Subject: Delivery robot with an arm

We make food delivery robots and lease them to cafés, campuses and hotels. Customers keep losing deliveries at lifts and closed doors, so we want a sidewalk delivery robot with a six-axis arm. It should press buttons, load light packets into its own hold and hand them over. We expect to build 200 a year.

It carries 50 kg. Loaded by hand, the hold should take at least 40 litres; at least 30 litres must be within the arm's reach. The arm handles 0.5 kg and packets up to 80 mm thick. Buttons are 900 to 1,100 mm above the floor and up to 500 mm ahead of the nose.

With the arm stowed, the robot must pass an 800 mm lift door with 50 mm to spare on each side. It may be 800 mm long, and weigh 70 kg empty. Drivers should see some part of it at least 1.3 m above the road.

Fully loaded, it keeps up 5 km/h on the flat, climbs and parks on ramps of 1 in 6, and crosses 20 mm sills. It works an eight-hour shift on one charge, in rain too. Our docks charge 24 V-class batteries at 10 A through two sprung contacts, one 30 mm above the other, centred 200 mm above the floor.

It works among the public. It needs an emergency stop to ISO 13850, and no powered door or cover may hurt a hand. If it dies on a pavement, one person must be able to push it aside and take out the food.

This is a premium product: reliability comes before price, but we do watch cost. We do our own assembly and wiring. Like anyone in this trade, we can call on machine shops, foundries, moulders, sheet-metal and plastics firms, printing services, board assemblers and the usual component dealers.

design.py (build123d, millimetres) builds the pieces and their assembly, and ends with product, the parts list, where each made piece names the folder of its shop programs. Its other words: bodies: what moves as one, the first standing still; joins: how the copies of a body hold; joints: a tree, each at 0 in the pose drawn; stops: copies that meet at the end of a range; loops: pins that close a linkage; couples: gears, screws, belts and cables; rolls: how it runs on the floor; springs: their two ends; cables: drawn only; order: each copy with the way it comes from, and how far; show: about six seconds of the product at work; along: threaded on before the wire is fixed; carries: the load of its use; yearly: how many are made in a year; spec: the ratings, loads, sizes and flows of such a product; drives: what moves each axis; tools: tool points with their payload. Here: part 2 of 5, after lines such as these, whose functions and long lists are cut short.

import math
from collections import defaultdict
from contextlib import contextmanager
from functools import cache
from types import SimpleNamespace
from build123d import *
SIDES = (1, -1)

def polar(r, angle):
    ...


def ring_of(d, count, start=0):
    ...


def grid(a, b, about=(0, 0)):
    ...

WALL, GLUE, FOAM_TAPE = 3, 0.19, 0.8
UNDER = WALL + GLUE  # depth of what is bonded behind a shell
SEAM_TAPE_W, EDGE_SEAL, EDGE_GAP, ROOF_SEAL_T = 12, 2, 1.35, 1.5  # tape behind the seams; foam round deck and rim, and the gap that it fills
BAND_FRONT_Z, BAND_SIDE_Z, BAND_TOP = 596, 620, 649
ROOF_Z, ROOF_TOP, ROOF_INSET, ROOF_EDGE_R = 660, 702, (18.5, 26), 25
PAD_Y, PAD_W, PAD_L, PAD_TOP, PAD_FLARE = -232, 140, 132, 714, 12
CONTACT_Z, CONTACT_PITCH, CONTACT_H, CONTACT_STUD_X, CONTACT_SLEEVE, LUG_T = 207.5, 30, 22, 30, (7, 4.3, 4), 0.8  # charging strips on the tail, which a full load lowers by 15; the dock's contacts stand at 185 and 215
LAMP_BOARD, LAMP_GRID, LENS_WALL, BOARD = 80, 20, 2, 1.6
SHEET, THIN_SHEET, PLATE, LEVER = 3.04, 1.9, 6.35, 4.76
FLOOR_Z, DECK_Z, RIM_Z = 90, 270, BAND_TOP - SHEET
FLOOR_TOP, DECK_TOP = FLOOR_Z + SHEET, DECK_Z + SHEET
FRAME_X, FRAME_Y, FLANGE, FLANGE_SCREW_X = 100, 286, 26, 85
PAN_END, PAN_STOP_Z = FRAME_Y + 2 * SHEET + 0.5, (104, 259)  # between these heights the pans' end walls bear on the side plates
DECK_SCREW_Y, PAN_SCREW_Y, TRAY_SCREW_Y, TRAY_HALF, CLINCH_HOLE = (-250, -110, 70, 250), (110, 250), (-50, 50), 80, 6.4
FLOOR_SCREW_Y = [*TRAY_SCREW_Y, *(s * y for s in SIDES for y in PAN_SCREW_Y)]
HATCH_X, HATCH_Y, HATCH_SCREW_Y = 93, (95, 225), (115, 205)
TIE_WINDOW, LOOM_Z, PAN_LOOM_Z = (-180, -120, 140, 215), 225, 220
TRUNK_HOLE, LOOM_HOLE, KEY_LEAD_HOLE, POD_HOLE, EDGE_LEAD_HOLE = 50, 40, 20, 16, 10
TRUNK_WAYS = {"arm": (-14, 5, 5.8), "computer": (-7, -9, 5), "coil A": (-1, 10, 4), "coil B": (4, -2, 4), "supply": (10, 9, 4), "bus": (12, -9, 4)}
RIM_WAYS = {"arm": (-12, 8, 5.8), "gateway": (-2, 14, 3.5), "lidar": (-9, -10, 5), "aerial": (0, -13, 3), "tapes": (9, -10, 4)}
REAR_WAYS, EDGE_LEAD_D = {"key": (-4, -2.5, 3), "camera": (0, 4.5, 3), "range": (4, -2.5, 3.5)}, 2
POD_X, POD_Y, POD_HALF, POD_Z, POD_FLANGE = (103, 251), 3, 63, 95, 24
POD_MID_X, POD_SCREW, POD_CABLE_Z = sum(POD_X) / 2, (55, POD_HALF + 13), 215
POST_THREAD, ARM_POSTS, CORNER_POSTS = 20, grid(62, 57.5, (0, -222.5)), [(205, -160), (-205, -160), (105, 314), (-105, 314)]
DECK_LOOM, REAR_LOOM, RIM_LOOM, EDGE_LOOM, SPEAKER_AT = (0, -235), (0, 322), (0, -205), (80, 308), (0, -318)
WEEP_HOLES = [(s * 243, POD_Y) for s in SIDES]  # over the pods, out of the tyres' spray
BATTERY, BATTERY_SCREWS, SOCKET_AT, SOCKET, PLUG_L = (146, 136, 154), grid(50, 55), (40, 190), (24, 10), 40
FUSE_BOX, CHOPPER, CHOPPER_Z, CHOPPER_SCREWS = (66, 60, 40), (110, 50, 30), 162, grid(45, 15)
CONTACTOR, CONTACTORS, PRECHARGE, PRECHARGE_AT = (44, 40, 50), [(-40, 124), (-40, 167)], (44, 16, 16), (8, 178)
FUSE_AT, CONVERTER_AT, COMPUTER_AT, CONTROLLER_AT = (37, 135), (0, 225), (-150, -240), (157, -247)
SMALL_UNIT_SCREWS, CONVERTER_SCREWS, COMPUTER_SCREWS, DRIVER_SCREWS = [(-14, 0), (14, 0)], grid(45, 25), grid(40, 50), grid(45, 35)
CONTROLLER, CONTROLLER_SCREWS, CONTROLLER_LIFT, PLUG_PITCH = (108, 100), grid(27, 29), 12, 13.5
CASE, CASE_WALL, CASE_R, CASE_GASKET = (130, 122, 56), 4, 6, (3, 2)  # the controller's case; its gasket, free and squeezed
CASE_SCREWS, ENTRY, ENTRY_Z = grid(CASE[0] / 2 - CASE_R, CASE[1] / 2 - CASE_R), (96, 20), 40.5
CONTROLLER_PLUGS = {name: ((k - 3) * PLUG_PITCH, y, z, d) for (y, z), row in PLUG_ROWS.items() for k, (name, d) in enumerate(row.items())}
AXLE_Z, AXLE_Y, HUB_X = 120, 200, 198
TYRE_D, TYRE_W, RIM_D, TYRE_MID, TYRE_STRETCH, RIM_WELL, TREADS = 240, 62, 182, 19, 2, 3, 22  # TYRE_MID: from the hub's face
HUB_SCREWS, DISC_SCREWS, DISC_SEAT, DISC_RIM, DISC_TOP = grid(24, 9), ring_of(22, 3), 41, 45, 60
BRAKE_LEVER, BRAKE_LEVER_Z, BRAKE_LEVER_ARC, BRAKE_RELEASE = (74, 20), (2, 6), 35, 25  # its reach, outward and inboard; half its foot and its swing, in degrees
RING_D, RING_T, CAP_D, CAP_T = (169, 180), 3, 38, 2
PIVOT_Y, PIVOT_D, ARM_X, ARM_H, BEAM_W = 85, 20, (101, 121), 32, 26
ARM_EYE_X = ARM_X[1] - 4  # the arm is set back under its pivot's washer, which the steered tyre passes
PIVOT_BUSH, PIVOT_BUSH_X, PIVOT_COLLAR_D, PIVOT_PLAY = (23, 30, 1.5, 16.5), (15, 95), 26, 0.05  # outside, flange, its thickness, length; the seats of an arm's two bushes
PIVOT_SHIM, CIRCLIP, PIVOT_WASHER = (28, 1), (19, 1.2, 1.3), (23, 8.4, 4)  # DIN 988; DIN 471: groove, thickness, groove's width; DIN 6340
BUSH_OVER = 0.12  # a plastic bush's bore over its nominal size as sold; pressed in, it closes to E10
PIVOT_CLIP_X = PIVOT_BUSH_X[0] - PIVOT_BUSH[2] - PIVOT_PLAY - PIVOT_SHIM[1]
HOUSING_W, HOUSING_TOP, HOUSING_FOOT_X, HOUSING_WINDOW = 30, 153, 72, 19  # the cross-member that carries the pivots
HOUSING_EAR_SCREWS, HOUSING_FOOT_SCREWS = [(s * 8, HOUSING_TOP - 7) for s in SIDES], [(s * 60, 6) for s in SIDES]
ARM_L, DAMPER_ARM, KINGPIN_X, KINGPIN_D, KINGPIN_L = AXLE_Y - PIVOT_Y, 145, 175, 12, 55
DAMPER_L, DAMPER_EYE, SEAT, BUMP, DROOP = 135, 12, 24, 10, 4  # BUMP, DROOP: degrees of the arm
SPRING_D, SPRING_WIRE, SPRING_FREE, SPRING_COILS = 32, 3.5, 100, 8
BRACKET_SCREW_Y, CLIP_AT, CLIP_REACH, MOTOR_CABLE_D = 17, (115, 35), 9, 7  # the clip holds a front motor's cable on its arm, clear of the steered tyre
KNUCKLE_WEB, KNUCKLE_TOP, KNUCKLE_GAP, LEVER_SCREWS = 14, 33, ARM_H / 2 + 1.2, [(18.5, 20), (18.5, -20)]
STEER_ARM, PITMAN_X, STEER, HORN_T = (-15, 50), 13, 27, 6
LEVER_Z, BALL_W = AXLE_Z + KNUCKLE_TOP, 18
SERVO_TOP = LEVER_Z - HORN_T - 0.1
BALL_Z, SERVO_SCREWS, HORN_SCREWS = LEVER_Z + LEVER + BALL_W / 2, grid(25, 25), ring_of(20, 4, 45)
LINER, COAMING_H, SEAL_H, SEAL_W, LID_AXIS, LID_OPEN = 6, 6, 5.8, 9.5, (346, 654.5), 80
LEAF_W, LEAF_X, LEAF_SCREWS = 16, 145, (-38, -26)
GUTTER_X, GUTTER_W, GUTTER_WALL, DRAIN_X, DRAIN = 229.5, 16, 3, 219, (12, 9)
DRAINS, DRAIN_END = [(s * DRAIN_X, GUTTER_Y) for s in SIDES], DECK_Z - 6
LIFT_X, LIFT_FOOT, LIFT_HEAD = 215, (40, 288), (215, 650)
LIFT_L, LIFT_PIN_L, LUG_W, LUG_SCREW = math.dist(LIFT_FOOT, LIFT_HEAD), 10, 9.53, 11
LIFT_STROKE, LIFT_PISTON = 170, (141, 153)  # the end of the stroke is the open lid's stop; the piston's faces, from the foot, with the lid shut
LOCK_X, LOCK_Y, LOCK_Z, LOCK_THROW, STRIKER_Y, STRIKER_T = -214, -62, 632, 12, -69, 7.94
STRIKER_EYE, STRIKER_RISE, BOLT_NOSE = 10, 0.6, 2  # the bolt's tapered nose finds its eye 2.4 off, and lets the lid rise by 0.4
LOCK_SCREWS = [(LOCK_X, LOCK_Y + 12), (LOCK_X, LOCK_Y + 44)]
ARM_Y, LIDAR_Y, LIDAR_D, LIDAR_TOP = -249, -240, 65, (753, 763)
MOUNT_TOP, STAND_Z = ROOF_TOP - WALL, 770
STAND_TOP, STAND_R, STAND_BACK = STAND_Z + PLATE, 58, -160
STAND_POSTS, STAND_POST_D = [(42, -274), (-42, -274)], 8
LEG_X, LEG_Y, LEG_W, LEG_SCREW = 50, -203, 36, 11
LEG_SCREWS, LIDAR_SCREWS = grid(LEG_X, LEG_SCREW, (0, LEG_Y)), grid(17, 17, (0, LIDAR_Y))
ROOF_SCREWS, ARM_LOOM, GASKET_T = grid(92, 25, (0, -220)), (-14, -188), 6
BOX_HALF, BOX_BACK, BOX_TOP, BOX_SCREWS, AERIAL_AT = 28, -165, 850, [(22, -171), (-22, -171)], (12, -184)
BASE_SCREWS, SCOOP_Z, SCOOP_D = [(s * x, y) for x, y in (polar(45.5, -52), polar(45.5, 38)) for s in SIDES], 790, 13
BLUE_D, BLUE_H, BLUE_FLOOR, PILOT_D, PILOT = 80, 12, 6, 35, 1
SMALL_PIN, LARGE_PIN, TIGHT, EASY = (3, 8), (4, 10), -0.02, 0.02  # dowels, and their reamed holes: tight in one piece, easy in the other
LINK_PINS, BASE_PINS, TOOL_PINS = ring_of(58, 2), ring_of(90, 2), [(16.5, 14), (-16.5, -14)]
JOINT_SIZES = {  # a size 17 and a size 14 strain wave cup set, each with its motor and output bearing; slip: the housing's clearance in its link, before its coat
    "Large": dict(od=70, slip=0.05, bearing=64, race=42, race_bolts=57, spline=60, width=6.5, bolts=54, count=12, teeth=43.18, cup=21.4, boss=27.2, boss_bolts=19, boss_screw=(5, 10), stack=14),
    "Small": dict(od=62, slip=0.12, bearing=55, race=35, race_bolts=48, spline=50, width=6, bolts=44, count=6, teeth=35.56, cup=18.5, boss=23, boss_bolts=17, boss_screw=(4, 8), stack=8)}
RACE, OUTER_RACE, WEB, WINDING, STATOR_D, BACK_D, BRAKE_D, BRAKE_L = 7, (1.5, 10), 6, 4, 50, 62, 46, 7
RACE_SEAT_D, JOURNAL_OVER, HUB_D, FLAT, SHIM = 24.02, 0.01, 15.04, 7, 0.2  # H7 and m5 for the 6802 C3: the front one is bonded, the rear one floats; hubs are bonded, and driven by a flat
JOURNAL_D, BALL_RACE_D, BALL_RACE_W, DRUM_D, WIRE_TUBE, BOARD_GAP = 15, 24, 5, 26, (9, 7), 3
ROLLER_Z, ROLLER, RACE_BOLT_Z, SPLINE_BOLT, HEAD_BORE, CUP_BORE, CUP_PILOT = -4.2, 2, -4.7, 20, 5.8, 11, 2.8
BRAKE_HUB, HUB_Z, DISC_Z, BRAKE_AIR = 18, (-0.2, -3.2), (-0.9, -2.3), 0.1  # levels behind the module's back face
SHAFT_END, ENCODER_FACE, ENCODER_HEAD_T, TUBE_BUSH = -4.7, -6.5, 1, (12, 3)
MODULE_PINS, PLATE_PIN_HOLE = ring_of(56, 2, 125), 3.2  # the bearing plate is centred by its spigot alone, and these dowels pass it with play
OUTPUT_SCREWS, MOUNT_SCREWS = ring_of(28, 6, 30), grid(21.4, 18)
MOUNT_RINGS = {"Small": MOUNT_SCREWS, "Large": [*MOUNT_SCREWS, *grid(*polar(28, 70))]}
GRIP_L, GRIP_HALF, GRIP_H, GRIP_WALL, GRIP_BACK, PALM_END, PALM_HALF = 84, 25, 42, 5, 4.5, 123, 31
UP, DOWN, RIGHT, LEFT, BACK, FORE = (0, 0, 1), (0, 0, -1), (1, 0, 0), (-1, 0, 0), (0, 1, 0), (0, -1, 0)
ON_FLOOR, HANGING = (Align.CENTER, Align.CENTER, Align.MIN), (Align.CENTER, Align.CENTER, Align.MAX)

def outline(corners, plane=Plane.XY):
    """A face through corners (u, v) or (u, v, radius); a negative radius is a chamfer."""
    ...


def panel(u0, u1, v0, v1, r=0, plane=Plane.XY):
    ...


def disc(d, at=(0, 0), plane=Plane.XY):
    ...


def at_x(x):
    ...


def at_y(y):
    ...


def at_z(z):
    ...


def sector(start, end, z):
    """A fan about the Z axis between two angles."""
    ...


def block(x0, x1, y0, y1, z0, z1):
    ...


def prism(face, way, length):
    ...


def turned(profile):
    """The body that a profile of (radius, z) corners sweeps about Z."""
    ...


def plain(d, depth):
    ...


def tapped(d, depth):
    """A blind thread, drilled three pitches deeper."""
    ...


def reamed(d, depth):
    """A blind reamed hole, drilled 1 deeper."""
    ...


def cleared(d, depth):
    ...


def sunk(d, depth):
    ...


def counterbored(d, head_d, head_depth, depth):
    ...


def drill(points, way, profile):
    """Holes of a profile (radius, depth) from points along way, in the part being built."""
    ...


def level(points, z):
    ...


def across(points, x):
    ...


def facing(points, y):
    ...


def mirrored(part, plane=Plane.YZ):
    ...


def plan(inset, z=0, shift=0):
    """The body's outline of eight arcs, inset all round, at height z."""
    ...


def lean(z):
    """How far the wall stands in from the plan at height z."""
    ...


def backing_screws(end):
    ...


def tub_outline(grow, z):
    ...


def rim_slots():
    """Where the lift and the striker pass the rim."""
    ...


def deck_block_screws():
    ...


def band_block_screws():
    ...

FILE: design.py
def make_stop_button():  # IEC 60947-5-1, 22 mm
    with BuildPart() as button:
        add(turned([(0, 30), (20, 28, 4), (20, 18), (9, 16), (9, 8), (14.5, 8, 1), (14.5, 0), (11, 0), (11, -18), (0, -18)]))
    return button.part


def make_key_switch():  # IEC 60947-5-1, 22 mm
    with BuildPart() as switch:
        add(turned([(0, 8), (9.5, 8), (9.5, 9), (15, 9, 2), (15, 0), (11, 0), (11, -18), (0, -18)]))
        extrude(panel(-1.2, 1.2, -4, 4, 0, at_z(8)), -18, mode=Mode.SUBTRACT)
    return switch.part


def make_release_lock():  # its key pulls the lid's bolt back by a cable when there is no power
    with BuildPart() as lock:
        add(make_key_switch())
        add(turned([(0, -18), (7, -18), (7, -26), (3, -30), (0, -30)]))
    return lock.part


def make_release_nut():
    with BuildPart() as nut:
        with BuildSketch(at_z(-WALL - 0.3)):
            RegularPolygon(13.5, 6, major_radius=False)
        extrude(amount=-5)
        Hole(11)
    return nut.part


def contact_block():
    with BuildPart() as contacts:
        add(turned([(11, -WALL - 0.3), (14.5, -WALL - 0.3), (14.5, -19), (0, -19), (0, -18.5), (11, -18.5)]))
        extrude(panel(-15, 15, -18, 18, 2, at_z(-19)), -24)
    return contacts.part


def make_stop_contacts():
    return contact_block()


def make_key_contacts():
    return contact_block()


def make_charging_strip():
    with BuildPart() as strip:
        extrude(panel(-45, 45, -CONTACT_H / 2, CONTACT_H / 2, 8), SHEET)
        drill([(s * CONTACT_STUD_X, 0, SHEET) for s in SIDES], DOWN, sunk(4, SHEET))
    return strip.part


def make_contact_sleeve():  # strip, sleeve, washer and lug are clamped metal to metal; the tail lies outside that stack
    return sleeve(*CONTACT_SLEEVE)


def make_contact_washer():
    return sleeve(12, 4.3, 1)


def make_cable_lug():
    with BuildPart() as lug:
        extrude(panel(-4.5, 12, -4.5, 4.5, 4.4), LUG_T)
        extrude(disc(5, (0, 2.5), at_x(8)), 9, dir=RIGHT)
        drill([(0, 0, 0)], UP, plain(4.3, LUG_T))
    return lug.part


# ---- Frame
def folded(points, t, plane):
    """The section of a bent sheet, from the corners of its middle line; the inner bend radius is t."""
    middle, faces = [Vector(*p) for p in points], ([], [])
    ways = [(b - a).normalized() for a, b in zip(middle, middle[1:])]
    for k, p in enumerate(middle):
        a, b = ways[max(k - 1, 0)], ways[min(k, len(ways) - 1)]
        left, turn = Vector(-a.Y - b.Y, a.X + b.X) / (1 + a.dot(b)), a.cross(b).Z
        for side, face in zip(SIDES, faces):
            q = p + left * (side * t / 2)
            face.append((q.X, q.Y, 0 if abs(turn) < 1e-9 else t if side * turn > 0 else 2 * t))
    return outline(faces[0] + faces[1][::-1], plane)


def shifted(points, by):
    return [(x + by[0], y + by[1]) for x, y in points]


def flange_screws(ys):
    return [(s * FLANGE_SCREW_X, y) for s in SIDES for y in ys]


def bracket_screws(end):
    return [(end * (PIVOT_Y + DAMPER_ARM) + s * BRACKET_SCREW_Y, AXLE_Z + DAMPER_L - 2) for s in SIDES]


def ear_screws(end):
    return shifted(HOUSING_EAR_SCREWS, (end * PIVOT_Y, 0))


def foot_screws(end):
    return [(x, end * (PIVOT_Y + y)) for x, y in HOUSING_FOOT_SCREWS]


@cache
def make_side_plate():
    x, low, high = FRAME_X - SHEET / 2, FLOOR_TOP + SHEET / 2, DECK_Z - SHEET / 2
    with BuildPart() as plate:
        extrude(folded([(FRAME_X - FLANGE, low), (x, low), (x, high), (FRAME_X - FLANGE, high)], SHEET, at_y(-FRAME_Y)), 2 * FRAME_Y, dir=BACK)
        extrude(panel(SHEET + 0.1 - PAN_END, PAN_END - SHEET - 0.1, *PAN_STOP_Z, 2, at_x(FRAME_X)), SHEET, dir=LEFT)
        extrude(panel(*TIE_WINDOW, 12, at_x(FRAME_X)), SHEET, dir=LEFT, mode=Mode.SUBTRACT)
        for end in SIDES:
            drill(across([*bracket_screws(end), *ear_screws(end)], FRAME_X), LEFT, cleared(6, SHEET))
            drill([(FRAME_X, end * PIVOT_Y, AXLE_Z)], LEFT, plain(PIVOT_COLLAR_D + 1, SHEET))
        drill([(FRAME_X, 0, LOOM_Z)], LEFT, plain(LOOM_HOLE, SHEET))
        drill([(FLANGE_SCREW_X, y, DECK_Z) for y in DECK_SCREW_Y + HATCH_SCREW_Y], DOWN, plain(CLINCH_HOLE, SHEET))
        drill([(FLANGE_SCREW_X, y, FLOOR_TOP) for y in FLOOR_SCREW_Y], UP, plain(CLINCH_HOLE, SHEET))
    return plate.part


def make_right_side_plate():
    return mirrored(make_side_plate())


def pan_screws(end):
    return flange_screws([end * y for y in PAN_SCREW_Y])


def floor_pan(end):
    """One end of the floor, bent up as the frame's end wall."""
    y, z = end * (PAN_END - SHEET / 2), FLOOR_Z + SHEET / 2
    with BuildPart() as pan:
        extrude(folded([(end * (TRAY_HALF + 0.5), z), (y, z), (y, DECK_Z - 1)], SHEET, at_x(-FRAME_X)), 2 * FRAME_X, dir=RIGHT)
        drill(level(pan_screws(end), FLOOR_Z), UP, cleared(5, SHEET))
        drill(level(foot_screws(end), FLOOR_Z), UP, cleared(6, SHEET))
    return pan.part


def make_front_pan():
    with BuildPart() as pan:
        add(floor_pan(-1))
        drill(level(shifted(SERVO_SCREWS, (0, -AXLE_Y)), FLOOR_Z), UP, cleared(5, SHEET))
    return pan.part


def make_rear_pan():
    with BuildPart() as pan:
        add(floor_pan(1))
        drill(level([*(p for at in (*CONTACTORS, PRECHARGE_AT, FUSE_AT) for p in shifted(SMALL_UNIT_SCREWS, at)), *shifted(CONVERTER_SCREWS, CONVERTER_AT)], FLOOR_Z), UP, cleared(4, SHEET))
        drill([(0, PAN_END, PAN_LOOM_Z)], FORE, plain(LOOM_HOLE, SHEET))
        drill(facing(shifted(CHOPPER_SCREWS, (0, CHOPPER_Z)), PAN_END), FORE, cleared(4, SHEET))
    return pan.part


def make_battery_tray():  # drops out with the unplugged battery, on a workshop stand
    with BuildPart() as tray:
        extrude(panel(-FRAME_X, FRAME_X, -TRAY_HALF, TRAY_HALF, 4, at_z(FLOOR_Z)), SHEET, dir=UP)
        drill(level(flange_screws(TRAY_SCREW_Y), FLOOR_Z), UP, cleared(5, SHEET))
        drill(level(BATTERY_SCREWS, FLOOR_Z), UP, cleared(6, SHEET))
    return tray.part


def make_pod_half():
    """Half of the box between two wheels, about the box's middle."""
    y, half = POD_HALF - THIN_SHEET / 2, (POD_X[1] - POD_X[0]) / 2
    with BuildPart() as pod:
        extrude(folded([(0.3, POD_Z), (y, POD_Z), (y, DECK_Z - THIN_SHEET / 2), (POD_HALF + POD_FLANGE, DECK_Z - THIN_SHEET / 2)], THIN_SHEET, at_x(-half)), 2 * half, dir=RIGHT)
        drill([(s * POD_SCREW[0], POD_SCREW[1], DECK_Z) for s in SIDES], DOWN, plain(CLINCH_HOLE, THIN_SHEET))
        drill(level([p for p in DRIVER_SCREWS if p[1] > 0], POD_Z - 2), UP, cleared(4, 4))
        drill([(0, POD_HALF, POD_CABLE_Z)], FORE, plain(POD_HOLE, THIN_SHEET))
    return pod.part


def pod_screws():
    return [p for s in SIDES for p in grid(*POD_SCREW, (s * POD_MID_X, POD_Y))]


def lug_screws(y):
    return [(LIFT_X - (LIFT_PIN_L + LUG_W) / 2, y + s * LUG_SCREW) for s in SIDES]


def leaf_screws(moving):
    return [(s * (LEAF_X + (moving - 0.5) * (LEAF_W + 0.4)), LID_AXIS[0] + y) for s in SIDES for y in LEAF_SCREWS]


def striker_screws():
    return [(LOCK_X + s * 5, STRIKER_Y) for s in SIDES]


def speaker_screws():
    return grid(16, 16, SPEAKER_AT)


def plate_outline(z, grow=0):
    """The edge of deck or rim, whose underside is at z."""
    return plan(lean(z + SHEET / 2) + WALL + EDGE_GAP - grow, z)


def edge_seal(z):
    """Foam round the edge of deck or rim; the shells squeeze it by a third."""
    with BuildPart() as seal:
        extrude(plate_outline(z, EDGE_SEAL) - plate_outline(z), SHEET, dir=UP)
    return seal.part


def make_deck_seal():
    return edge_seal(DECK_Z)


def make_rim_seal():
    return edge_seal(RIM_Z)


def make_deck():
    with BuildPart() as deck:
        extrude(plate_outline(DECK_Z), SHEET, dir=UP)
        drill(level([*ARM_POSTS, *CORNER_POSTS], DECK_Z), UP, cleared(6, SHEET))
        drill(level([*flange_screws(DECK_SCREW_Y), *pod_screws()], DECK_TOP), DOWN, cleared(5, SHEET))
        drill(level([*shifted(COMPUTER_SCREWS, COMPUTER_AT), *shifted(CASE_SCREWS, CONTROLLER_AT), *lug_screws(LIFT_FOOT[0]), *backing_screws(1), *backing_screws(-1)], DECK_Z), UP, cleared(4, SHEET))
        drill(level(deck_block_screws(), DECK_Z), UP, plain(CLINCH_HOLE, SHEET))
        drill(level(speaker_screws(), DECK_Z), UP, plain(3, SHEET))
        drill(level([SPEAKER_AT, *shifted(ring_of(20, 6), SPEAKER_AT), *WEEP_HOLES], DECK_Z), UP, plain(6.5, SHEET))
        drill(level([DECK_LOOM], DECK_Z), UP, plain(TRUNK_HOLE, SHEET))
        drill(level([REAR_LOOM], DECK_Z), UP, plain(KEY_LEAD_HOLE, SHEET))
        drill(level(DRAINS, DECK_Z), UP, plain(DRAIN[0] + 0.6, SHEET))
        extrude(hatch_outline(0.4), SHEET, dir=UP, mode=Mode.SUBTRACT)
    return deck.part


def hatch_outline(grow):
    return panel(-HATCH_X - grow, HATCH_X + grow, HATCH_Y[0] - grow, HATCH_Y[1] + grow, 8 + grow, at_z(DECK_Z))

def make_service_hatch():  # under the tub: it opens the way to the fuses and the battery's plug
    with BuildPart() as hatch:
        extrude(hatch_outline(0), SHEET, dir=UP)
        drill(level(flange_screws(HATCH_SCREW_Y), DECK_Z), UP, cleared(5, SHEET))
    return hatch.part


def make_rim_plate():  # a sealed tray: its screws, spacers and the light strips on it are bedded in sealant
    with BuildPart() as rim:
        extrude(plate_outline(RIM_Z) - tub_outline(0, RIM_Z), SHEET, dir=UP)
        extrude(rim_slots(), SHEET, dir=DOWN, mode=Mode.SUBTRACT)
        drill(level([*ARM_POSTS, *CORNER_POSTS], RIM_Z), UP, cleared(6, SHEET))
        drill(level([*band_block_screws(), *LOCK_SCREWS, *leaf_screws(0)], RIM_Z), UP, cleared(4, SHEET))
        drill(level([RIM_LOOM], RIM_Z), UP, plain(TRUNK_HOLE, SHEET))
        drill(level([EDGE_LOOM], RIM_Z), UP, plain(EDGE_LEAD_HOLE, SHEET))
        drill(level(DRAINS, RIM_Z), UP, plain(DRAIN[0] + 0.3, SHEET))
    return rim.part


def post_section():
    """A 20 x 20 slotted profile: its corners in turn."""
    quarter = [(10, -10), (10, -3), (8, -3), (8, -6), (7, -6), (4.5, -3), (4.5, 3), (7, 6), (8, 6), (8, 3), (10, 3)]
    return [p for turn in range(4) for p in (((x, y), (-y, x), (-x, -y), (y, -x))[turn] for x, y in quarter)]


def make_post():
    length = RIM_Z - DECK_TOP
    with BuildPart() as post:
        extrude(outline(post_section()), length, dir=UP)
        drill([(0, 0, 0)], UP, plain(5, length))
        drill([(0, 0, 0)], UP, plain(6, POST_THREAD))
        drill([(0, 0, length)], DOWN, plain(6, POST_THREAD))
    return post.part


def make_mount_spacer():
    with BuildPart() as spacer:
        Cylinder(9, MOUNT_TOP - PLATE - BAND_TOP, align=ON_FLOOR)
        Hole(4)
    return spacer.part


def make_mount_plate():
    with BuildPart() as plate:
        extrude(panel(-102, 102, -294, -151, 12, at_z(MOUNT_TOP)), PLATE, dir=DOWN)
        drill(level(ARM_POSTS, MOUNT_TOP), DOWN, sunk(6, PLATE))
        drill(level([*STAND_POSTS, *LEG_SCREWS], MOUNT_TOP), DOWN, cleared(4, PLATE))
        drill(level(LIDAR_SCREWS, MOUNT_TOP), DOWN, cleared(3, PLATE))
        drill(level(ROOF_SCREWS, MOUNT_TOP), DOWN, plain(4, PLATE))
        drill(level([ARM_LOOM, (0, LIDAR_Y)], MOUNT_TOP), DOWN, plain(14, PLATE))
    return plate.part


# ---- Suspension and steering
def make_pivot_housing():
    """A cross-member about the pivots' axis, screwed to both side plates and the floor. Each arm's shaft runs in two bushes, 65 apart."""
    (inner, outer), ear, r, window = PIVOT_BUSH_X, FRAME_X - SHEET, PIVOT_BUSH[1] / 2, HOUSING_WINDOW
    half = [(inner + 6, AXLE_Z + window + 7, 3), (inner + 16, AXLE_Z + r, 8), (ear - 32, AXLE_Z + r, 8), (ear - 23, HOUSING_TOP, 2), (ear, HOUSING_TOP), (ear, AXLE_Z + r + 4), (outer, AXLE_Z + r + 2, 4),
            (outer, AXLE_Z - r), (HOUSING_FOOT_X, AXLE_Z - r, 5), (HOUSING_FOOT_X, FLOOR_TOP)]
    with BuildPart() as member:
        extrude(outline([*half, *((-c[0], *c[1:]) for c in half[::-1])], at_y(-HOUSING_W / 2)), HOUSING_W, dir=BACK)
        extrude(panel(-inner, inner, AXLE_Z - window, AXLE_Z + window, 4, at_y(-HOUSING_W / 2)), HOUSING_W, dir=BACK, mode=Mode.SUBTRACT)
        for s in SIDES:
            drill([(s * outer, 0, AXLE_Z)], (-s, 0, 0), plain(PIVOT_BUSH[0], outer - inner))
            drill(across(HOUSING_EAR_SCREWS, s * ear), (-s, 0, 0), tapped(6, 14.5))
        drill(level(HOUSING_FOOT_SCREWS, FLOOR_TOP), UP, tapped(6, 10.5))
    return member.part


def make_pivot_shaft():
    """It is pressed into its arm, and screwed up against its collar; z runs outward from the robot's middle."""
    (groove, _, width), journal, seat, collar = CIRCLIP, PIVOT_D / 2 - 0.015, PIVOT_D / 2 + 0.02, PIVOT_COLLAR_D / 2
    thrust, start, end = PIVOT_BUSH_X[1] + PIVOT_BUSH[2] + PIVOT_PLAY, PIVOT_CLIP_X - width - 2.5, ARM_EYE_X - 0.5
    with BuildPart() as shaft:
        add(turned([(0, start), (journal, start, -0.6), (journal, PIVOT_CLIP_X - width), (groove / 2, PIVOT_CLIP_X - width), (groove / 2, PIVOT_CLIP_X), (journal, PIVOT_CLIP_X),
                    (journal, thrust, 0.5), (collar, thrust), (collar, ARM_X[0]), (seat, ARM_X[0], 0.5), (seat, end, -0.6), (0, end)]))
        drill([(0, 0, end)], DOWN, tapped(8, 18))
    return shaft.part


def swing_arm(end):
    """About its pivot, reaching along +y; end: the corners of what carries the wheel."""
    (x0, x1), h, r = ARM_X, ARM_H / 2, PIVOT_D / 2
    with BuildPart() as arm:
        extrude(outline([(x0, 0), (ARM_EYE_X, 0), (ARM_EYE_X, h, 10), (x1, h + 10, 10), (x1, ARM_L - BEAM_W / 2, 20), *end, (x1, ARM_L + BEAM_W / 2, 6.5), (x1, DAMPER_ARM + 12, 2), (x0, DAMPER_ARM + 12, 2)], at_z(-h)), ARM_H, dir=UP)
        extrude(outline([(0, -h), (0, h), (-h, h, h), (-h, -h, h)], at_x(x0)), ARM_EYE_X - x0, dir=RIGHT)
        drill([(x0, 0, 0)], RIGHT, [(r + 0.5, 0), (r, 0.5), (r, x1 - x0)])
        drill([(x0, DAMPER_ARM, 0)], RIGHT, plain(6, x1 - x0))
    return arm.part


def make_front_arm():
    r = BEAM_W / 2
    with BuildPart() as arm:
        add(swing_arm([(KINGPIN_X + r, ARM_L - r, r), (KINGPIN_X + r, ARM_L + r, r)]))
        drill([(KINGPIN_X, ARM_L, ARM_H / 2)], DOWN, plain(KINGPIN_D + 2, ARM_H))
        for s in SIDES:  # the arm is turned over for the other side
            drill([(*CLIP_AT, s * ARM_H / 2)], (0, 0, -s), tapped(4, 8))
    return arm.part


def make_cable_clip():
    r = MOTOR_CABLE_D / 2 + 1
    with BuildPart() as clip:
        add(block(-CLIP_REACH, 5, -5, 5, 0, 2))
        extrude(disc(2 * r, (-CLIP_REACH, r), at_y(-5)), 10, dir=BACK)
        drill([(-CLIP_REACH, -5, r)], BACK, plain(MOTOR_CABLE_D + 0.4, 10))
        drill([(0, 0, 0)], UP, cleared(4, 2))
    return clip.part


def make_rear_arm():
    x, r = HUB_X - 9, BEAM_W / 2
    with BuildPart() as arm:
        add(swing_arm([(x, ARM_L - r, 5), (x, ARM_L - 32, 1), (HUB_X, ARM_L - 32, 1), (HUB_X, ARM_L + 32, 1), (x, ARM_L + 32, 1), (x, ARM_L + r, 5)]))
        drill(across(shifted(HUB_SCREWS, (ARM_L, 0)), HUB_X), LEFT, cleared(6, 9))
    return arm.part


def make_knuckle():
    face, r = HUB_X - KINGPIN_X, BEAM_W / 2
    with BuildPart() as knuckle:
        extrude(panel(-32, 32, -KNUCKLE_TOP, KNUCKLE_TOP, 6, at_x(KNUCKLE_WEB)), face - KNUCKLE_WEB, dir=RIGHT)
        for z0, z1 in ((-KNUCKLE_TOP, -KNUCKLE_GAP), (KNUCKLE_GAP, KNUCKLE_TOP)):
            extrude(panel(-r, r, z0, z1, 2, at_x(KNUCKLE_WEB)), KNUCKLE_WEB + 12, dir=LEFT)
        drill([(0, 0, KNUCKLE_TOP)], DOWN, plain(KINGPIN_D, KNUCKLE_TOP))
        drill([(0, 0, -KNUCKLE_TOP)], UP, plain(10, KNUCKLE_TOP))
        drill(across(HUB_SCREWS, face), LEFT, cleared(6, face - KNUCKLE_WEB))
        drill(level(LEVER_SCREWS, KNUCKLE_TOP), DOWN, tapped(5, 9))
    return knuckle.part


def make_steering_arm():
    x, y = STEER_ARM
    with BuildPart() as arm:
        extrude(outline([(26, -28, 6), (26, 28, 6), (x + 3, y + 13, 8), (x - 11, y + 4, 8), (-12, -8, 10), (12, -28, 6)]), LEVER, dir=UP)
        drill([(0, 0, 0)], UP, plain(KINGPIN_D + 0.3, LEVER))
        drill(level(LEVER_SCREWS, 0), UP, cleared(5, LEVER))
        drill([(x, y, 0)], UP, plain(6.1, LEVER))
    return arm.part


def make_pitman_arm():
    with BuildPart() as arm:
        extrude(outline([(-15, -16, 14), (15, -16, 14), (PITMAN_X + 9, STEER_ARM[1] + 9, 8), (-PITMAN_X - 9, STEER_ARM[1] + 9, 8)]), LEVER, dir=UP)
        drill(level(HORN_SCREWS, 0), UP, cleared(4, LEVER))
        drill([(s * PITMAN_X, STEER_ARM[1], 0) for s in SIDES], UP, plain(6.1, LEVER))
    return arm.part


def make_damper_bracket():
    """About the damper's upper eye, from the side plate outward."""
    with BuildPart() as bracket:
        extrude(panel(-25, 25, -12, 11, 3, at_x(FRAME_X)), ARM_X[1] - FRAME_X, dir=RIGHT)
        drill([(ARM_X[1], 0, 0)], LEFT, tapped(6, 13))
        drill([(FRAME_X, s * BRACKET_SCREW_Y, -2) for s in SIDES], RIGHT, tapped(6, 15))
    return bracket.part


def damper_eye(z):
    return prism(disc(18, (0, z), at_x(-DAMPER_EYE / 2 + 0.1)) - disc(8.05, (0, z), at_x(-DAMPER_EYE / 2 + 0.1)), RIGHT, DAMPER_EYE - 0.2)


def damper_stroke(angle):
    """How much shorter the damper is with its arm raised by angle."""
    y, z = polar(DAMPER_ARM, angle)
    return DAMPER_L - math.hypot(DAMPER_ARM - y, DAMPER_L - z)


def make_damper_body():
    seat, mouth = DAMPER_L - SEAT, SEAT + damper_stroke(BUMP)
    with BuildPart() as body:
        add(turned([(0, DAMPER_L - 6), (5, DAMPER_L - 6), (5, seat + 6), (17, seat + 3), (17, seat), (10, seat), (10, mouth), (4.05, mouth), (4.05, mouth + 5), (8, mouth + 5), (8, seat - 2), (0, seat - 2)]))
        add(damper_eye(DAMPER_L))
    return body.part


def make_damper_rod():
    piston = SEAT + damper_stroke(BUMP) + 5 - damper_stroke(-DROOP)
    with BuildPart() as rod:
        add(turned([(0, 6), (5, 6), (5, SEAT - 5), (17, SEAT - 3), (17, SEAT), (4, SEAT), (4, piston), (7.95, piston), (7.95, piston + 8), (0, piston + 8)]))
        add(damper_eye(0))
    return rod.part


def make_coil_spring():
    length = DAMPER_L - 2 * SEAT
    with BuildPart() as spring:
        with BuildLine():
            coils = Helix(length / SPRING_COILS, length, (SPRING_D - SPRING_WIRE) / 2)
        sweep(disc(SPRING_WIRE, plane=Plane(coils @ 0, z_dir=coils % 0)), coils, is_frenet=True)
        add(block(-SPRING_D, SPRING_D, -SPRING_D, SPRING_D, 0, length), mode=Mode.INTERSECT)
    return spring.part


def flanged_bush(d, outside, flange, t, length):
    """Its flange seats on z = 0."""
    bore, r = (d + BUSH_OVER) / 2, outside / 2 + 0.03
    with BuildPart() as bush:
        add(turned([(bore, t, -0.3), (flange / 2, t), (flange / 2, 0), (r, 0), (r, t - length, -0.3), (bore, t - length)]))
    return bush.part


def make_pivot_bush():
    return flanged_bush(PIVOT_D, *PIVOT_BUSH)


def make_kingpin_bush():
    return flanged_bush(KINGPIN_D, KINGPIN_D + 2, 20, 1, 9)


def make_pivot_shim():
    return sleeve(PIVOT_SHIM[0], PIVOT_D + 0.05, PIVOT_SHIM[1])


def make_pivot_circlip():
    groove, t, _ = CIRCLIP
    with BuildPart() as ring:
        extrude(disc(groove + 4.2, (0, 0.5)), t, dir=UP)
        extrude(panel(-5.8, 5.8, -20, 0) & disc(groove + 8), t, dir=UP)
        extrude(panel(-1.8, 1.8, -20, 0), t, dir=UP, mode=Mode.SUBTRACT)
        Hole(groove / 2)
        drill([(s * 3.8, -10.9, 0) for s in SIDES], UP, plain(2, t))
    return ring.part


def make_rod_end_eye():
    with BuildPart() as eye:
        Cylinder(10, 6.75)
        extrude(disc(10, plane=at_x(8)), 22, dir=RIGHT)
        Sphere(6.38, mode=Mode.SUBTRACT)
        drill([(30, 0, 0)], LEFT, plain(6, 14))
    return eye.part


def make_rod_end_ball():
    with BuildPart() as ball:
        Sphere(6.35)
        Cylinder(4.3, BALL_W)
        Hole(3.03)
    return ball.part


def tie_rod_length():
    return KINGPIN_X + STEER_ARM[0] - PITMAN_X


def make_tie_rod():
    with BuildPart() as rod:
        Cylinder(3, 110, align=HANGING)
    return rod.part


def cased(w, d, h, screws, thread, fins=0):
    """A bought unit on z = 0, with tapped holes from below."""
    with BuildPart() as unit:
        extrude(panel(-w / 2, w / 2, -d / 2, d / 2, 5), h)
        for k in range(fins):
            x = (k - (fins - 1) / 2) * (w - 20) / fins
            add(block(x - 2.5, x + 2.5, -d, d, h - 6, h), mode=Mode.SUBTRACT)
        drill(level(screws, 0), UP, plain(thread, 12))
    return unit.part


def make_steering_servo():
    with BuildPart() as servo:
        add(cased(64, 64, SERVO_TOP - FLOOR_TOP, SERVO_SCREWS, 5))
        drill([(0, 0, SERVO_TOP - FLOOR_TOP)], DOWN, plain(20.06, 15))
    return servo.part


def make_servo_horn():
    with BuildPart() as horn:
        add(turned([(0, 0), (15, 0), (15, -HORN_T), (10, -HORN_T), (10, -HORN_T - 15), (0, -HORN_T - 15)]))
        drill(level(HORN_SCREWS, 0), DOWN, plain(4, HORN_T))
    return horn.part


# ---- Wheels: the axle is z, outward from the face that is screwed on
def make_hub_stator():
    with BuildPart() as stator:
        add(turned([(0, 0), (32, 0), (32, 12), (12, 12), (12, 18), (74, 18), (74, 34), (12, 34), (0, 34)]))
        drill(level(HUB_SCREWS, 0), UP, plain(6, 12))
        extrude(lever_foot(BRAKE_RELEASE, 0), BRAKE_LEVER_Z[1] - BRAKE_LEVER_Z[0], dir=UP, mode=Mode.SUBTRACT)
    return stator.part


def lever_foot(swing, play):
    z = BRAKE_LEVER_Z[0] + play
    return (disc(72, plane=at_z(z)) - disc(60 + 2 * play, plane=at_z(z))) & sector(-BRAKE_LEVER_ARC, BRAKE_LEVER_ARC + swing, z)


def make_brake_lever():  # turns the brake's release ramp; a hand reaches it from under nose or tail
    (reach, inboard), low, top = BRAKE_LEVER, BRAKE_LEVER_Z[0] + 0.05, BRAKE_LEVER_Z[1] - 0.05
    with BuildPart() as lever:
        extrude(lever_foot(0, 0.05), top - low, dir=UP)
        extrude(outline([(34, low), (reach - 14, low, 3), (reach - 14, -inboard, 4), (reach, -inboard, 4), (reach, top, 5), (34, top)], at_y(-4)), 8, dir=BACK)
    return lever.part


def make_hub_rotor():
    r = RIM_D / 2
    with BuildPart() as rotor:
        add(turned([(0, DISC_SEAT), (r - 9, DISC_SEAT), (r - 7, DISC_RIM), (r, DISC_RIM), (r, 42), (r - RIM_WELL, 39), (r - RIM_WELL, -1), (r, -4), (r, -7), (r - 6, -7), (r - 12, 8), (40, 8), (34, 12.3), (12.03, 12.3), (12.03, 17.7), (75, 17.7), (75, 34.3), (0, 34.3)]))
        drill(level(DISC_SCREWS, DISC_SEAT), DOWN, plain(4, 6.2))
    return rotor.part


def make_tyre():
    r, bore, half, crown = RIM_D / 2, RIM_D / 2 - TYRE_STRETCH, TYRE_W / 2, TYRE_D / 2
    with BuildPart() as tyre:
        add(turned([(r, -26), (r + 2, -half), (crown - 5, -half, 19), (crown + 0.6, 0, 45), (crown - 5, half, 19), (r + 2, half), (r, 26),
                    (bore, 25.5), (bore, 23), (bore - RIM_WELL, 19), (bore - RIM_WELL, -19), (bore, -23), (bore, -25.5)]))
        for s in SIDES:
            groove = Rot(s * 48, 0, 0) * prism(outline([(crown - 2, s * 2), (crown - 6, s * 33, 25), (crown - 22, s * 48), (crown + 5, s * 48), (crown + 5, s * 2)], at_y(-0.9)), BACK, 1.8)
            add([Rot(0, 0, 360 * (k + 0.2 + s / 4) / TREADS) * groove for k in range(TREADS)], mode=Mode.SUBTRACT)
    return tyre.part


def disc_faces():
    """The wheel disc's outer and inner face, from the axis outward."""
    r, cap, seat = RING_D[0] / 2, CAP_D / 2, DISC_SEAT + 2.5
    return ([(0, seat), (cap - 3, seat, 1), (cap - 2.5, DISC_TOP - 1.5), (cap + 0.3, DISC_TOP - 1.5, 0.25), (cap + 0.5, DISC_TOP), (cap + 3, DISC_TOP), (r - 1, DISC_RIM + 5), (r - 0.4, DISC_RIM + 2.5, 0.4), (RING_D[1] / 2, DISC_RIM + 2.5)],
            [(0, DISC_SEAT), (cap - 0.6, DISC_SEAT), (cap, DISC_TOP - 4, 1), (cap + 3, DISC_TOP - 2.5, 2), (r - 3, DISC_RIM + 2.7, 1), (r - 2.4, DISC_RIM), (RING_D[1] / 2 + 0.1, DISC_RIM)])


def make_wheel_disc():
    outer, inner = disc_faces()
    with BuildPart() as cover:
        add(turned(outer + inner[::-1]))
        drill(level(DISC_SCREWS, DISC_SEAT), UP, cleared(4, 2.5))
    return cover.part


def make_wheel_ring():
    with BuildPart() as ring:
        Cylinder(RING_D[1] / 2, RING_T, align=ON_FLOOR)
        Hole(RING_D[0] / 2)
    return ring.part


def make_wheel_cap():
    with BuildPart() as cap:
        Cylinder(CAP_D / 2, CAP_T, align=ON_FLOOR)
    return cap.part


# ---- Electrics
def make_battery():
    with BuildPart() as battery:
        add(cased(*BATTERY, BATTERY_SCREWS, 6))
        drill([socket_mouth()], FORE, plain(*SOCKET))
    return battery.part


def socket_mouth():
    return Vector(SOCKET_AT[0], BATTERY[1] / 2, SOCKET_AT[1] - FLOOR_TOP)


def make_battery_plug():
    d, depth = SOCKET
    with BuildPart() as plug:
        add(turned([(0, 1 - depth), (d / 2, 1 - depth, -0.8), (d / 2, 0), (16, 0), (16, 14, -1), (13, 14), (11, PLUG_L), (0, PLUG_L)]))
    return plug.part


def make_contactor():
    return cased(*CONTACTOR, SMALL_UNIT_SCREWS, 4)


def make_precharge_module():
    return cased(*PRECHARGE, SMALL_UNIT_SCREWS, 4)


def make_fuse_box():
    return cased(*FUSE_BOX, SMALL_UNIT_SCREWS, 4)


def make_brake_chopper():
    return cased(*CHOPPER, CHOPPER_SCREWS, 4, 8)


def make_converter():
    return cased(110, 70, 32, CONVERTER_SCREWS, 4, 8)


def make_wheel_driver():
    return cased(110, 90, 36, DRIVER_SCREWS, 4, 8)


def make_computer():
    return cased(100, 120, 58, COMPUTER_SCREWS, 4, 8)


def make_controller_board():
    with BuildPart() as board:
        extrude(panel(-CONTROLLER[0] / 2, CONTROLLER[0] / 2, -CONTROLLER[1] / 2, CONTROLLER[1] / 2, 6), BOARD)
        drill(level(CONTROLLER_SCREWS, 0), UP, plain(3.2, BOARD))
    return board.part


def sleeve(d, bore, length):
    with BuildPart() as tube:
        Cylinder(d / 2, length, align=ON_FLOOR)
        Hole(bore / 2)
    return tube.part


def case_outline(z):
    return panel(-CASE[0] / 2, CASE[0] / 2, -CASE[1] / 2, CASE[1] / 2, CASE_R, at_z(z))


def case_rim(z):
    """The section of the case's wall, with a column in each corner."""
    w, d = CASE[0] / 2 - CASE_WALL, CASE[1] / 2 - CASE_WALL
    return case_outline(z) - panel(-w, w, -d, d, 0, at_z(z)).cut(*(disc(2 * CASE_R - 0.2, at, at_z(z)) for at in CASE_SCREWS))


def entry_outline(grow, y):
    w, h = ENTRY[0] / 2 + grow, ENTRY[1] / 2 + grow
    return panel(-w, w, ENTRY_Z - h, ENTRY_Z + h, 4 + grow, at_y(y))


def make_controller_case():  # all its screw holes are blind; collars stop the lid on the squeezed gasket
    height, collar = CASE[2], CASE_GASKET[1]
    with BuildPart() as case:
        extrude(case_outline(0), WALL, dir=UP)
        extrude(case_rim(0), height, dir=UP)
        extrude([disc(6, at, at_z(height)) for at in CASE_SCREWS], collar, dir=UP)
        extrude([disc(7, at) for at in CONTROLLER_SCREWS], CONTROLLER_LIFT, dir=UP)
        extrude(entry_outline(0, CASE[1] / 2), CASE_WALL, dir=FORE, mode=Mode.SUBTRACT)
        drill([*level(CASE_SCREWS, height + collar), *level(CONTROLLER_SCREWS, CONTROLLER_LIFT)], DOWN, plain(2.3, 9))
        drill(level(CASE_SCREWS, 0), UP, plain(3.1, 12))
    return case.part


def make_controller_gasket():
    with BuildPart() as gasket:
        extrude(case_rim(0), CASE_GASKET[0], dir=UP)
        drill(level(CASE_SCREWS, 0), UP, plain(6.2, CASE_GASKET[0]))
    return gasket.part


def make_controller_lid():
    with BuildPart() as lid:
        extrude(case_outline(0), SHEET, dir=UP)
        drill(level(CASE_SCREWS, 0), UP, cleared(3, SHEET))
    return lid.part


def make_cable_entry():  # snaps into the case's wall; its membranes grip each cable
    face, flange = CASE[1] / 2, 2.2
    with BuildPart() as entry:
        extrude(entry_outline(4, face), flange, dir=BACK)
        extrude(entry_outline(0, face), CASE_WALL, dir=FORE)
        loft([entry_outline(1, face - CASE_WALL), entry_outline(-0.5, face - CASE_WALL - flange)], ruled=True)
        for x, _, z, d in CONTROLLER_PLUGS.values():
            drill([(x, face + flange, z)], FORE, plain(d, CASE_WALL + 2 * flange))
    return entry.part


def make_cable_bush():
    with BuildPart() as bush:
        add(turned([(5.3, 1.2), (8.5, 1.2), (8.5, 0), (7.2, 0), (7.2, -6), (5.3, -6)]))
    return bush.part


def make_cable_sleeve():
    return sleeve(11.4, 8.5, 4.5)


def make_lead_sleeve():
    return sleeve(6.3, 2.6, GRIP_WALL - 0.6)


def grommet(hole, ways, sheet):
    """The sheet lies below z = 0; a bead snaps out behind it. ways: x, y and diameter of each opening."""
    r, flange, bead = hole / 2, 2.2, 1
    with BuildPart() as ring:
        add(turned([(0, flange), (r + 4, flange, 1), (r + 4, 0), (r, 0), (r, -sheet), (r + bead, -sheet), (r - 0.5, -sheet - flange), (0, -sheet - flange)]))
        for x, y, d in ways:
            drill([(x, y, flange)], DOWN, plain(d, sheet + 2 * flange))
    return ring.part


def make_trunk_grommet():
    return grommet(TRUNK_HOLE, TRUNK_WAYS.values(), SHEET)


def make_rim_grommet():
    return grommet(TRUNK_HOLE, RIM_WAYS.values(), SHEET)


def make_loom_grommet():
    return grommet(LOOM_HOLE, [(0, 0, 32)], SHEET)


def make_key_lead_grommet():
    return grommet(KEY_LEAD_HOLE, REAR_WAYS.values(), SHEET)


def make_edge_lead_grommet():
    return grommet(EDGE_LEAD_HOLE, [(0, 0, EDGE_LEAD_D)], SHEET)


def make_pod_grommet():
    return grommet(POD_HOLE, [(0, 0, 12)], THIN_SHEET)


def make_speaker():
    with BuildPart() as speaker:
        extrude(panel(-20, 20, -20, 20, 4), 2)
        add(turned([(0, 2), (18, 2), (11, 10), (11, 17), (0, 17)]))
        add(turned([(0, 0), (16, 0), (0, 6)]), mode=Mode.SUBTRACT)
        drill(level(grid(16, 16), 0), UP, cleared(3, 2))
    return speaker.part


def make_satellite_aerial():
    with BuildPart() as aerial:
        add(turned([(0, 0), (30, 0), (28, 18, 8), (0, 18)]))
    return aerial.part


# ---- Hinges, lift and lock of the lid
def make_hinge_leaf():
    """About its pin, along x; the face that is screwed on lies below."""
    r = LID_AXIS[1] - BAND_TOP
    with BuildPart() as leaf:
        extrude(outline([(r, -r, r), (r, r, r), (-2, r, 5), (-9, r - 3, 8), (-44, r - 3, 1), (-44, -r, 1)], at_x(-LEAF_W / 2)), LEAF_W, dir=RIGHT)
        drill([(-LEAF_W / 2, 0, 0)], RIGHT, plain(5.1, LEAF_W))
        drill([(0, y, -r) for y in LEAF_SCREWS], UP, plain(4, 2 * r - 3))
    return leaf.part


def lug(rise):
    """A lug about its pin; its foot lies rise below."""
    with BuildPart() as piece:
        extrude(outline([(-16, -rise), (16, -rise), (16, 7, 5), (-16, 7, 5)], at_x(-LUG_W / 2)), LUG_W, dir=RIGHT)
        drill([(LUG_W / 2, 0, 0)], LEFT, plain(5, LUG_W))
        drill([(0, s * LUG_SCREW, -rise) for s in SIDES], UP, tapped(4, 9))
    return piece.part


def make_deck_lug():
    return lug(LIFT_FOOT[1] - DECK_TOP)


def make_lid_lug():
    return lug(ROOF_Z - LIFT_HEAD[1])


def lift_eye(z):
    side = at_x(0.3 - LIFT_PIN_L / 2)
    return prism(disc(12, (0, z), side) - disc(6.05, (0, z), side), RIGHT, LIFT_PIN_L - 0.6)


def make_lift_body():
    floor, gland = LIFT_PISTON[0] + lift_stroke() - LIFT_STROKE, LIFT_PISTON[1] + lift_stroke()
    with BuildPart() as body:
        add(turned([(0, 4), (3.5, 4), (3.5, 22), (14, 22, 2), (14, 130, 2), (10, 130), (10, LIFT_L - 36), (5.03, LIFT_L - 36), (5.03, gland), (7.05, gland), (7.05, floor), (0, floor)]))
        add(lift_eye(0))
    return body.part


def make_lift_rod():
    low, high = LIFT_PISTON
    with BuildPart() as rod:
        add(turned([(0, low), (7, low), (7, high), (5, high), (5, LIFT_L - 24), (3.5, LIFT_L - 22), (3.5, LIFT_L - 4), (0, LIFT_L - 4)]))
        add(lift_eye(LIFT_L))
    return rod.part


def make_lock_body():
    with BuildPart() as lock:
        add(block(LOCK_X - 12, LOCK_X + 12, LOCK_Y, LOCK_Y + 55, LOCK_Z - 12, RIM_Z))
        drill([(LOCK_X, LOCK_Y, LOCK_Z)], BACK, plain(8.06, 25 + LOCK_THROW))
        drill(level(LOCK_SCREWS, RIM_Z), DOWN, plain(4, 8))
    return lock.part


def make_lock_bolt():
    with BuildPart() as bolt:
        extrude(disc(8, (LOCK_X, LOCK_Z), at_y(LOCK_Y - LOCK_THROW + 0.5)), 24.5 + LOCK_THROW, dir=BACK)
        chamfer(bolt.faces().sort_by(Axis.Y)[0].edges(), BOLT_NOSE)
    return bolt.part


def make_striker():
    with BuildPart() as striker:
        extrude(outline([(LOCK_X - 9.5, ROOF_Z), (LOCK_X - 9.5, LOCK_Z - 11, 6), (LOCK_X + 9.5, LOCK_Z - 11, 6), (LOCK_X + 9.5, ROOF_Z)], at_y(STRIKER_Y - STRIKER_T / 2)), STRIKER_T, dir=BACK)
        drill([(LOCK_X, STRIKER_Y - 4, LOCK_Z + STRIKER_RISE)], BACK, plain(STRIKER_EYE, 8))
        drill(level(striker_screws(), ROOF_Z), DOWN, tapped(4, 9))
    return striker.part


# ---- Arm stand
def make_stand_post():
    with BuildPart() as post:
        add(turned([(0, 0), (STAND_POST_D / 2, 0, -0.3), (STAND_POST_D / 2, STAND_Z - MOUNT_TOP, -0.3), (0, STAND_Z - MOUNT_TOP)]))
        drill([(0, 0, 0)], UP, tapped(4, 11))
        drill([(0, 0, STAND_Z - MOUNT_TOP)], DOWN, tapped(4, 11))
    return post.part


def make_stand_leg():
    with BuildPart() as leg:
        extrude(panel(-LEG_W / 2, LEG_W / 2, MOUNT_TOP, STAND_Z, 0, at_x(-PLATE / 2)), PLATE, dir=RIGHT)
        for z, way in ((MOUNT_TOP, UP), (STAND_Z, DOWN)):
            drill([(0, s * LEG_SCREW, z) for s in SIDES], way, tapped(4, 11))
    return leg.part

def make_stand_plate():
    with BuildPart() as plate:
        extrude(outline([(-STAND_R, ARM_Y - STAND_R, STAND_R), (STAND_R, ARM_Y - STAND_R, STAND_R), (STAND_R, LEG_Y + 22, 8), (BOX_HALF + 2, STAND_BACK, 8), (-BOX_HALF - 2, STAND_BACK, 8), (-STAND_R, LEG_Y + 22, 8)], at_z(STAND_Z)), PLATE, dir=UP)
        drill(level([*STAND_POSTS, *LEG_SCREWS], STAND_TOP), DOWN, sunk(4, PLATE))
        drill(level(shifted(BASE_SCREWS, (0, ARM_Y)), STAND_TOP), DOWN, plain(5, PLATE))
        drill(level(shifted(BASE_PINS, (0, ARM_Y)), STAND_TOP), DOWN, plain(LARGE_PIN[0] + TIGHT, PLATE))
        drill(level(BOX_SCREWS, STAND_TOP), DOWN, cleared(3, PLATE))
        drill(level([ARM_LOOM], STAND_TOP), DOWN, plain(14, PLATE))
    return plate.part


def make_roof_gasket():  # stuck under the roof's pad, it grips what passes through and keeps the rain out
    seat = at_z(PAD_TOP - UNDER - GASKET_T)
    with BuildPart() as gasket:
        extrude(panel(6 - PAD_W / 2, PAD_W / 2 - 6, PAD_Y - PAD_L / 2 + 6, PAD_Y + PAD_L / 2 - 6, 24, seat), GASKET_T, dir=UP)
        for points, d in (([(0, LIDAR_Y)], LIDAR_D - 3), (STAND_POSTS, STAND_POST_D - 1), ([ARM_LOOM], 9.5)):  # sealant fills round the two cables
            extrude([disc(d, at, seat) for at in points], GASKET_T, dir=UP, mode=Mode.SUBTRACT)
        extrude([panel(x - 2.5, x + 2.5, LEG_Y - LEG_W / 2 + 0.5, LEG_Y + LEG_W / 2 - 0.5, 0.5, seat) for x in (LEG_X, -LEG_X)], GASKET_T, dir=UP, mode=Mode.SUBTRACT)
    return gasket.part


def make_lidar():
    with BuildPart() as lidar:
        add(turned([(0, MOUNT_TOP), (LIDAR_D / 2, MOUNT_TOP), (LIDAR_D / 2, LIDAR_TOP[0]), (0, LIDAR_TOP[0])]))
        drill(level(shifted(LIDAR_SCREWS, (0, -LIDAR_Y)), MOUNT_TOP), UP, plain(3, 8))
    return lidar.part


def make_lidar_cap():
    with BuildPart() as cap:
        add(turned([(0, LIDAR_TOP[0]), (LIDAR_D / 2, LIDAR_TOP[0]), (LIDAR_D / 2, LIDAR_TOP[1], 3), (0, LIDAR_TOP[1])]))
    return cap.part


# ---- Joint modules: the output face is z = 0, the motor lies below
def joint(size):
    """A module's sizes, with the levels of its stack."""
    j = SimpleNamespace(**JOINT_SIZES[size])
    j.spline_z = -RACE - j.cup
    j.web_z = j.spline_z - j.width
    j.room_z = j.web_z - WEB
    j.stack_z = j.room_z - WINDING - 0.5
    j.plate_z = j.stack_z - j.stack - WINDING - 0.5
    j.back_z = j.plate_z - 2.5
    j.board_z = j.back_z - BRAKE_L - BOARD_GAP
    j.cup_wall = 0.012 * j.teeth
    j.spline_bolt_z = j.web_z - 4.5 + SPLINE_BOLT
    j.race_screws = ring_of(j.race_bolts, 6, 180 / j.count)
    return j


def housing(size):
    j = joint(size)
    end, barrel, back = j.back_z + 1.5, (j.od - j.slip) / 2, (BACK_D - j.slip) / 2
    outside = [(barrel, j.room_z, -0.5), (back, j.room_z)] if j.od > BACK_D else []
    with BuildPart() as shell:
        add(turned([(j.bearing / 2, -OUTER_RACE[0], -0.4), (barrel, -OUTER_RACE[0], -0.4), *outside, (back, end, -0.4), (STATOR_D / 2 + 0.02, end, -0.3), (STATOR_D / 2 + 0.02, j.stack_z), (STATOR_D / 2 - 1.2, j.stack_z),
                    (STATOR_D / 2 - 1.2, j.room_z), (RACE_SEAT_D / 2, j.room_z, -0.4), (RACE_SEAT_D / 2, j.room_z + BALL_RACE_W), (11, j.room_z + BALL_RACE_W), (11, j.web_z), (j.spline / 2, j.web_z),
                    (j.spline / 2, j.spline_z - 1, -0.4), (j.bearing / 2, j.spline_z - 1)]))
        drill(level(ring_of(j.bolts, j.count), j.web_z), DOWN, tapped(3, 5.5) if j.bolts > STATOR_D else plain(3, WEB))
        drill(level(MOUNT_RINGS[size], end), UP, tapped(3, 7))
        drill(level(MODULE_PINS, end), UP, reamed(SMALL_PIN[0] + TIGHT, 4.5))
    return shell.part


def rotor_shaft(size):
    j, r = joint(size), (JOURNAL_D + JOURNAL_OVER) / 2
    front, end, rear_race = j.spline_z + 4, j.back_z + SHAFT_END, j.plate_z + 3.5
    seat, seat_l = TUBE_BUSH[0] / 2, TUBE_BUSH[1]
    with BuildPart() as shaft:
        add(turned([(5, front), (r, front, -0.4), (r, j.room_z), (r + 1.3, j.room_z), (r + 1.3, j.stack_z + 2), (DRUM_D / 2 + 1, j.stack_z + 2), (DRUM_D / 2 + 1, j.stack_z + 0.5), (DRUM_D / 2 - 0.02, j.stack_z + 0.5),
                    (DRUM_D / 2 - 0.02, rear_race + 0.7, -0.4), (r + 1.3, rear_race + 0.7), (r + 1.3, rear_race), (r, rear_race), (r, end, -0.4), (seat, end, -0.3), (seat, end + seat_l), (5, end + seat_l)]))
        add([block(FLAT, 9, -9, 9, j.web_z + 0.5, front), block(FLAT, 9, -9, 9, end, j.back_z + HUB_Z[0])], mode=Mode.SUBTRACT)  # each hub stops on the end of its flat
    return shaft.part


def hub_bore(z0, z1):
    """What a hub leaves open for the shaft and its flat."""
    return prism(disc(HUB_D, plane=at_z(z0)) - panel(FLAT + 0.03, 9, -9, 9, 0, at_z(z0)), UP, z1 - z0)


def spline_spacer(size):
    j = joint(size)
    bore, r = j.teeth / 2 + 0.5, j.bearing / 2 - 0.1
    with BuildPart() as spacer:
        add(turned([(bore, -OUTER_RACE[1]), (r, -OUTER_RACE[1], -0.4), (r, j.spline_z, -0.4), (bore, j.spline_z)]))
        drill(level(ring_of(j.bolts, j.count), -OUTER_RACE[1]), DOWN, counterbored(3, HEAD_BORE, -OUTER_RACE[1] - j.spline_bolt_z, j.cup))
        drill(level(j.race_screws, -OUTER_RACE[1]), DOWN, tapped(3, 8))
    return spacer.part


def wire_tube(size):
    """Ground tube, h8; it is bonded in the output and runs in a bush at its far end."""
    return sleeve(*WIRE_TUBE, -joint(size).back_z - ENCODER_FACE)


def make_tube_bush():  # carries the wire tube, and keeps the gear's grease from brake and encoder
    (d, length), bore = TUBE_BUSH, (WIRE_TUBE[0] + BUSH_OVER) / 2
    with BuildPart() as bush:
        add(turned([(bore, 0), (d / 2 + 0.02, 0), (d / 2 + 0.02, length, -0.3), (bore, length, -0.5)]))
    return bush.part


def outer_race(size):
    """The fixed ring of a sealed crossed roller bearing, as sold for strain wave cup sets."""
    j, (front, back) = joint(size), OUTER_RACE
    r, clear = j.race / 2 + 0.03, j.teeth / 2 + 0.7
    with BuildPart() as ring:
        add(turned([(r, -front), (j.bearing / 2, -front, -0.3), (j.bearing / 2, -back, -0.3), (clear, -back), (clear, -RACE), (r, -RACE), *raceway(r)[::-1]]))
        drill(level(j.race_screws, -front), DOWN, counterbored(3, HEAD_BORE, -RACE_BOLT_Z - front, back))
    return ring.part


def raceway(r):
    return [(r, ROLLER_Z + ROLLER), (r + ROLLER, ROLLER_Z), (r, ROLLER_Z - ROLLER)]


def inner_race(size):
    j = joint(size)
    r, step = j.race / 2, [(PILOT_D / 2, -OUTER_RACE[0]), (j.race / 2, -OUTER_RACE[0])] * (j.race > PILOT_D)
    bore, pilot = WIRE_TUBE[0] / 2 + 0.02, CUP_BORE / 2 - 0.005  # the pilot centres the flexspline
    with BuildPart() as ring:
        add(turned([(bore, 0), (PILOT_D / 2, 0, -0.3), *step, *raceway(r), (r, -RACE), (pilot, -RACE), (pilot, -RACE - CUP_PILOT, -0.3), (bore, -RACE - CUP_PILOT)]))
        drill(level(OUTPUT_SCREWS, 0), DOWN, plain(4, RACE))
        drill(level(ring_of(j.boss_bolts, 6), 0), DOWN, plain(j.boss_screw[0], RACE))
    return ring.part


def circular_spline(size):
    j = joint(size)
    with BuildPart() as ring:
        add(turned([(0.501 * j.teeth, j.spline_z), (j.spline / 2, j.spline_z, -0.5), (j.spline / 2, j.web_z, -0.5), (0.501 * j.teeth, j.web_z)]))
        drill(level(ring_of(j.bolts, j.count), j.web_z), UP, plain(3.5, j.width))
    return ring.part


def flexspline(size):
    j = joint(size)
    r, t, b, top = 0.4965 * j.teeth, j.cup_wall, j.boss / 2, -RACE
    with BuildPart() as cup:
        add(turned([(CUP_BORE / 2, top), (b, top), (b, top - t), (r - 4 * t, top - t), (r - t / 2, top - 4.5 * t), (r - t / 2, j.spline_z + t), (r, j.spline_z), (r, j.web_z + 0.5),
                    (r - 1.5 * t, j.web_z + 0.5), (r - 1.5 * t, top - 5 * t), (r - 4.5 * t, top - 2 * t), (b, top - 2 * t), (b, top - 7 * t), (CUP_BORE / 2, top - 7 * t)]))
        drill(level(ring_of(j.boss_bolts, 6), top), DOWN, cleared(j.boss_screw[0], 7 * t))
    return cup.part


def wave_generator(size):
    j = joint(size)
    race = 0.41 * j.teeth
    with BuildPart() as plug:
        add(turned([(0, j.spline_z + 4), (10.5, j.spline_z + 4), (10.5, j.spline_z), (race - 1, j.spline_z), (race - 1, j.spline_z - 1), (race + 1, j.spline_z - 1), (race + 1, j.spline_z), (0.477 * j.teeth, j.spline_z),
                    (0.477 * j.teeth, j.web_z + 0.5), (0, j.web_z + 0.5)]))
        add(hub_bore(j.web_z, j.spline_z + 4), mode=Mode.SUBTRACT)
    return plug.part
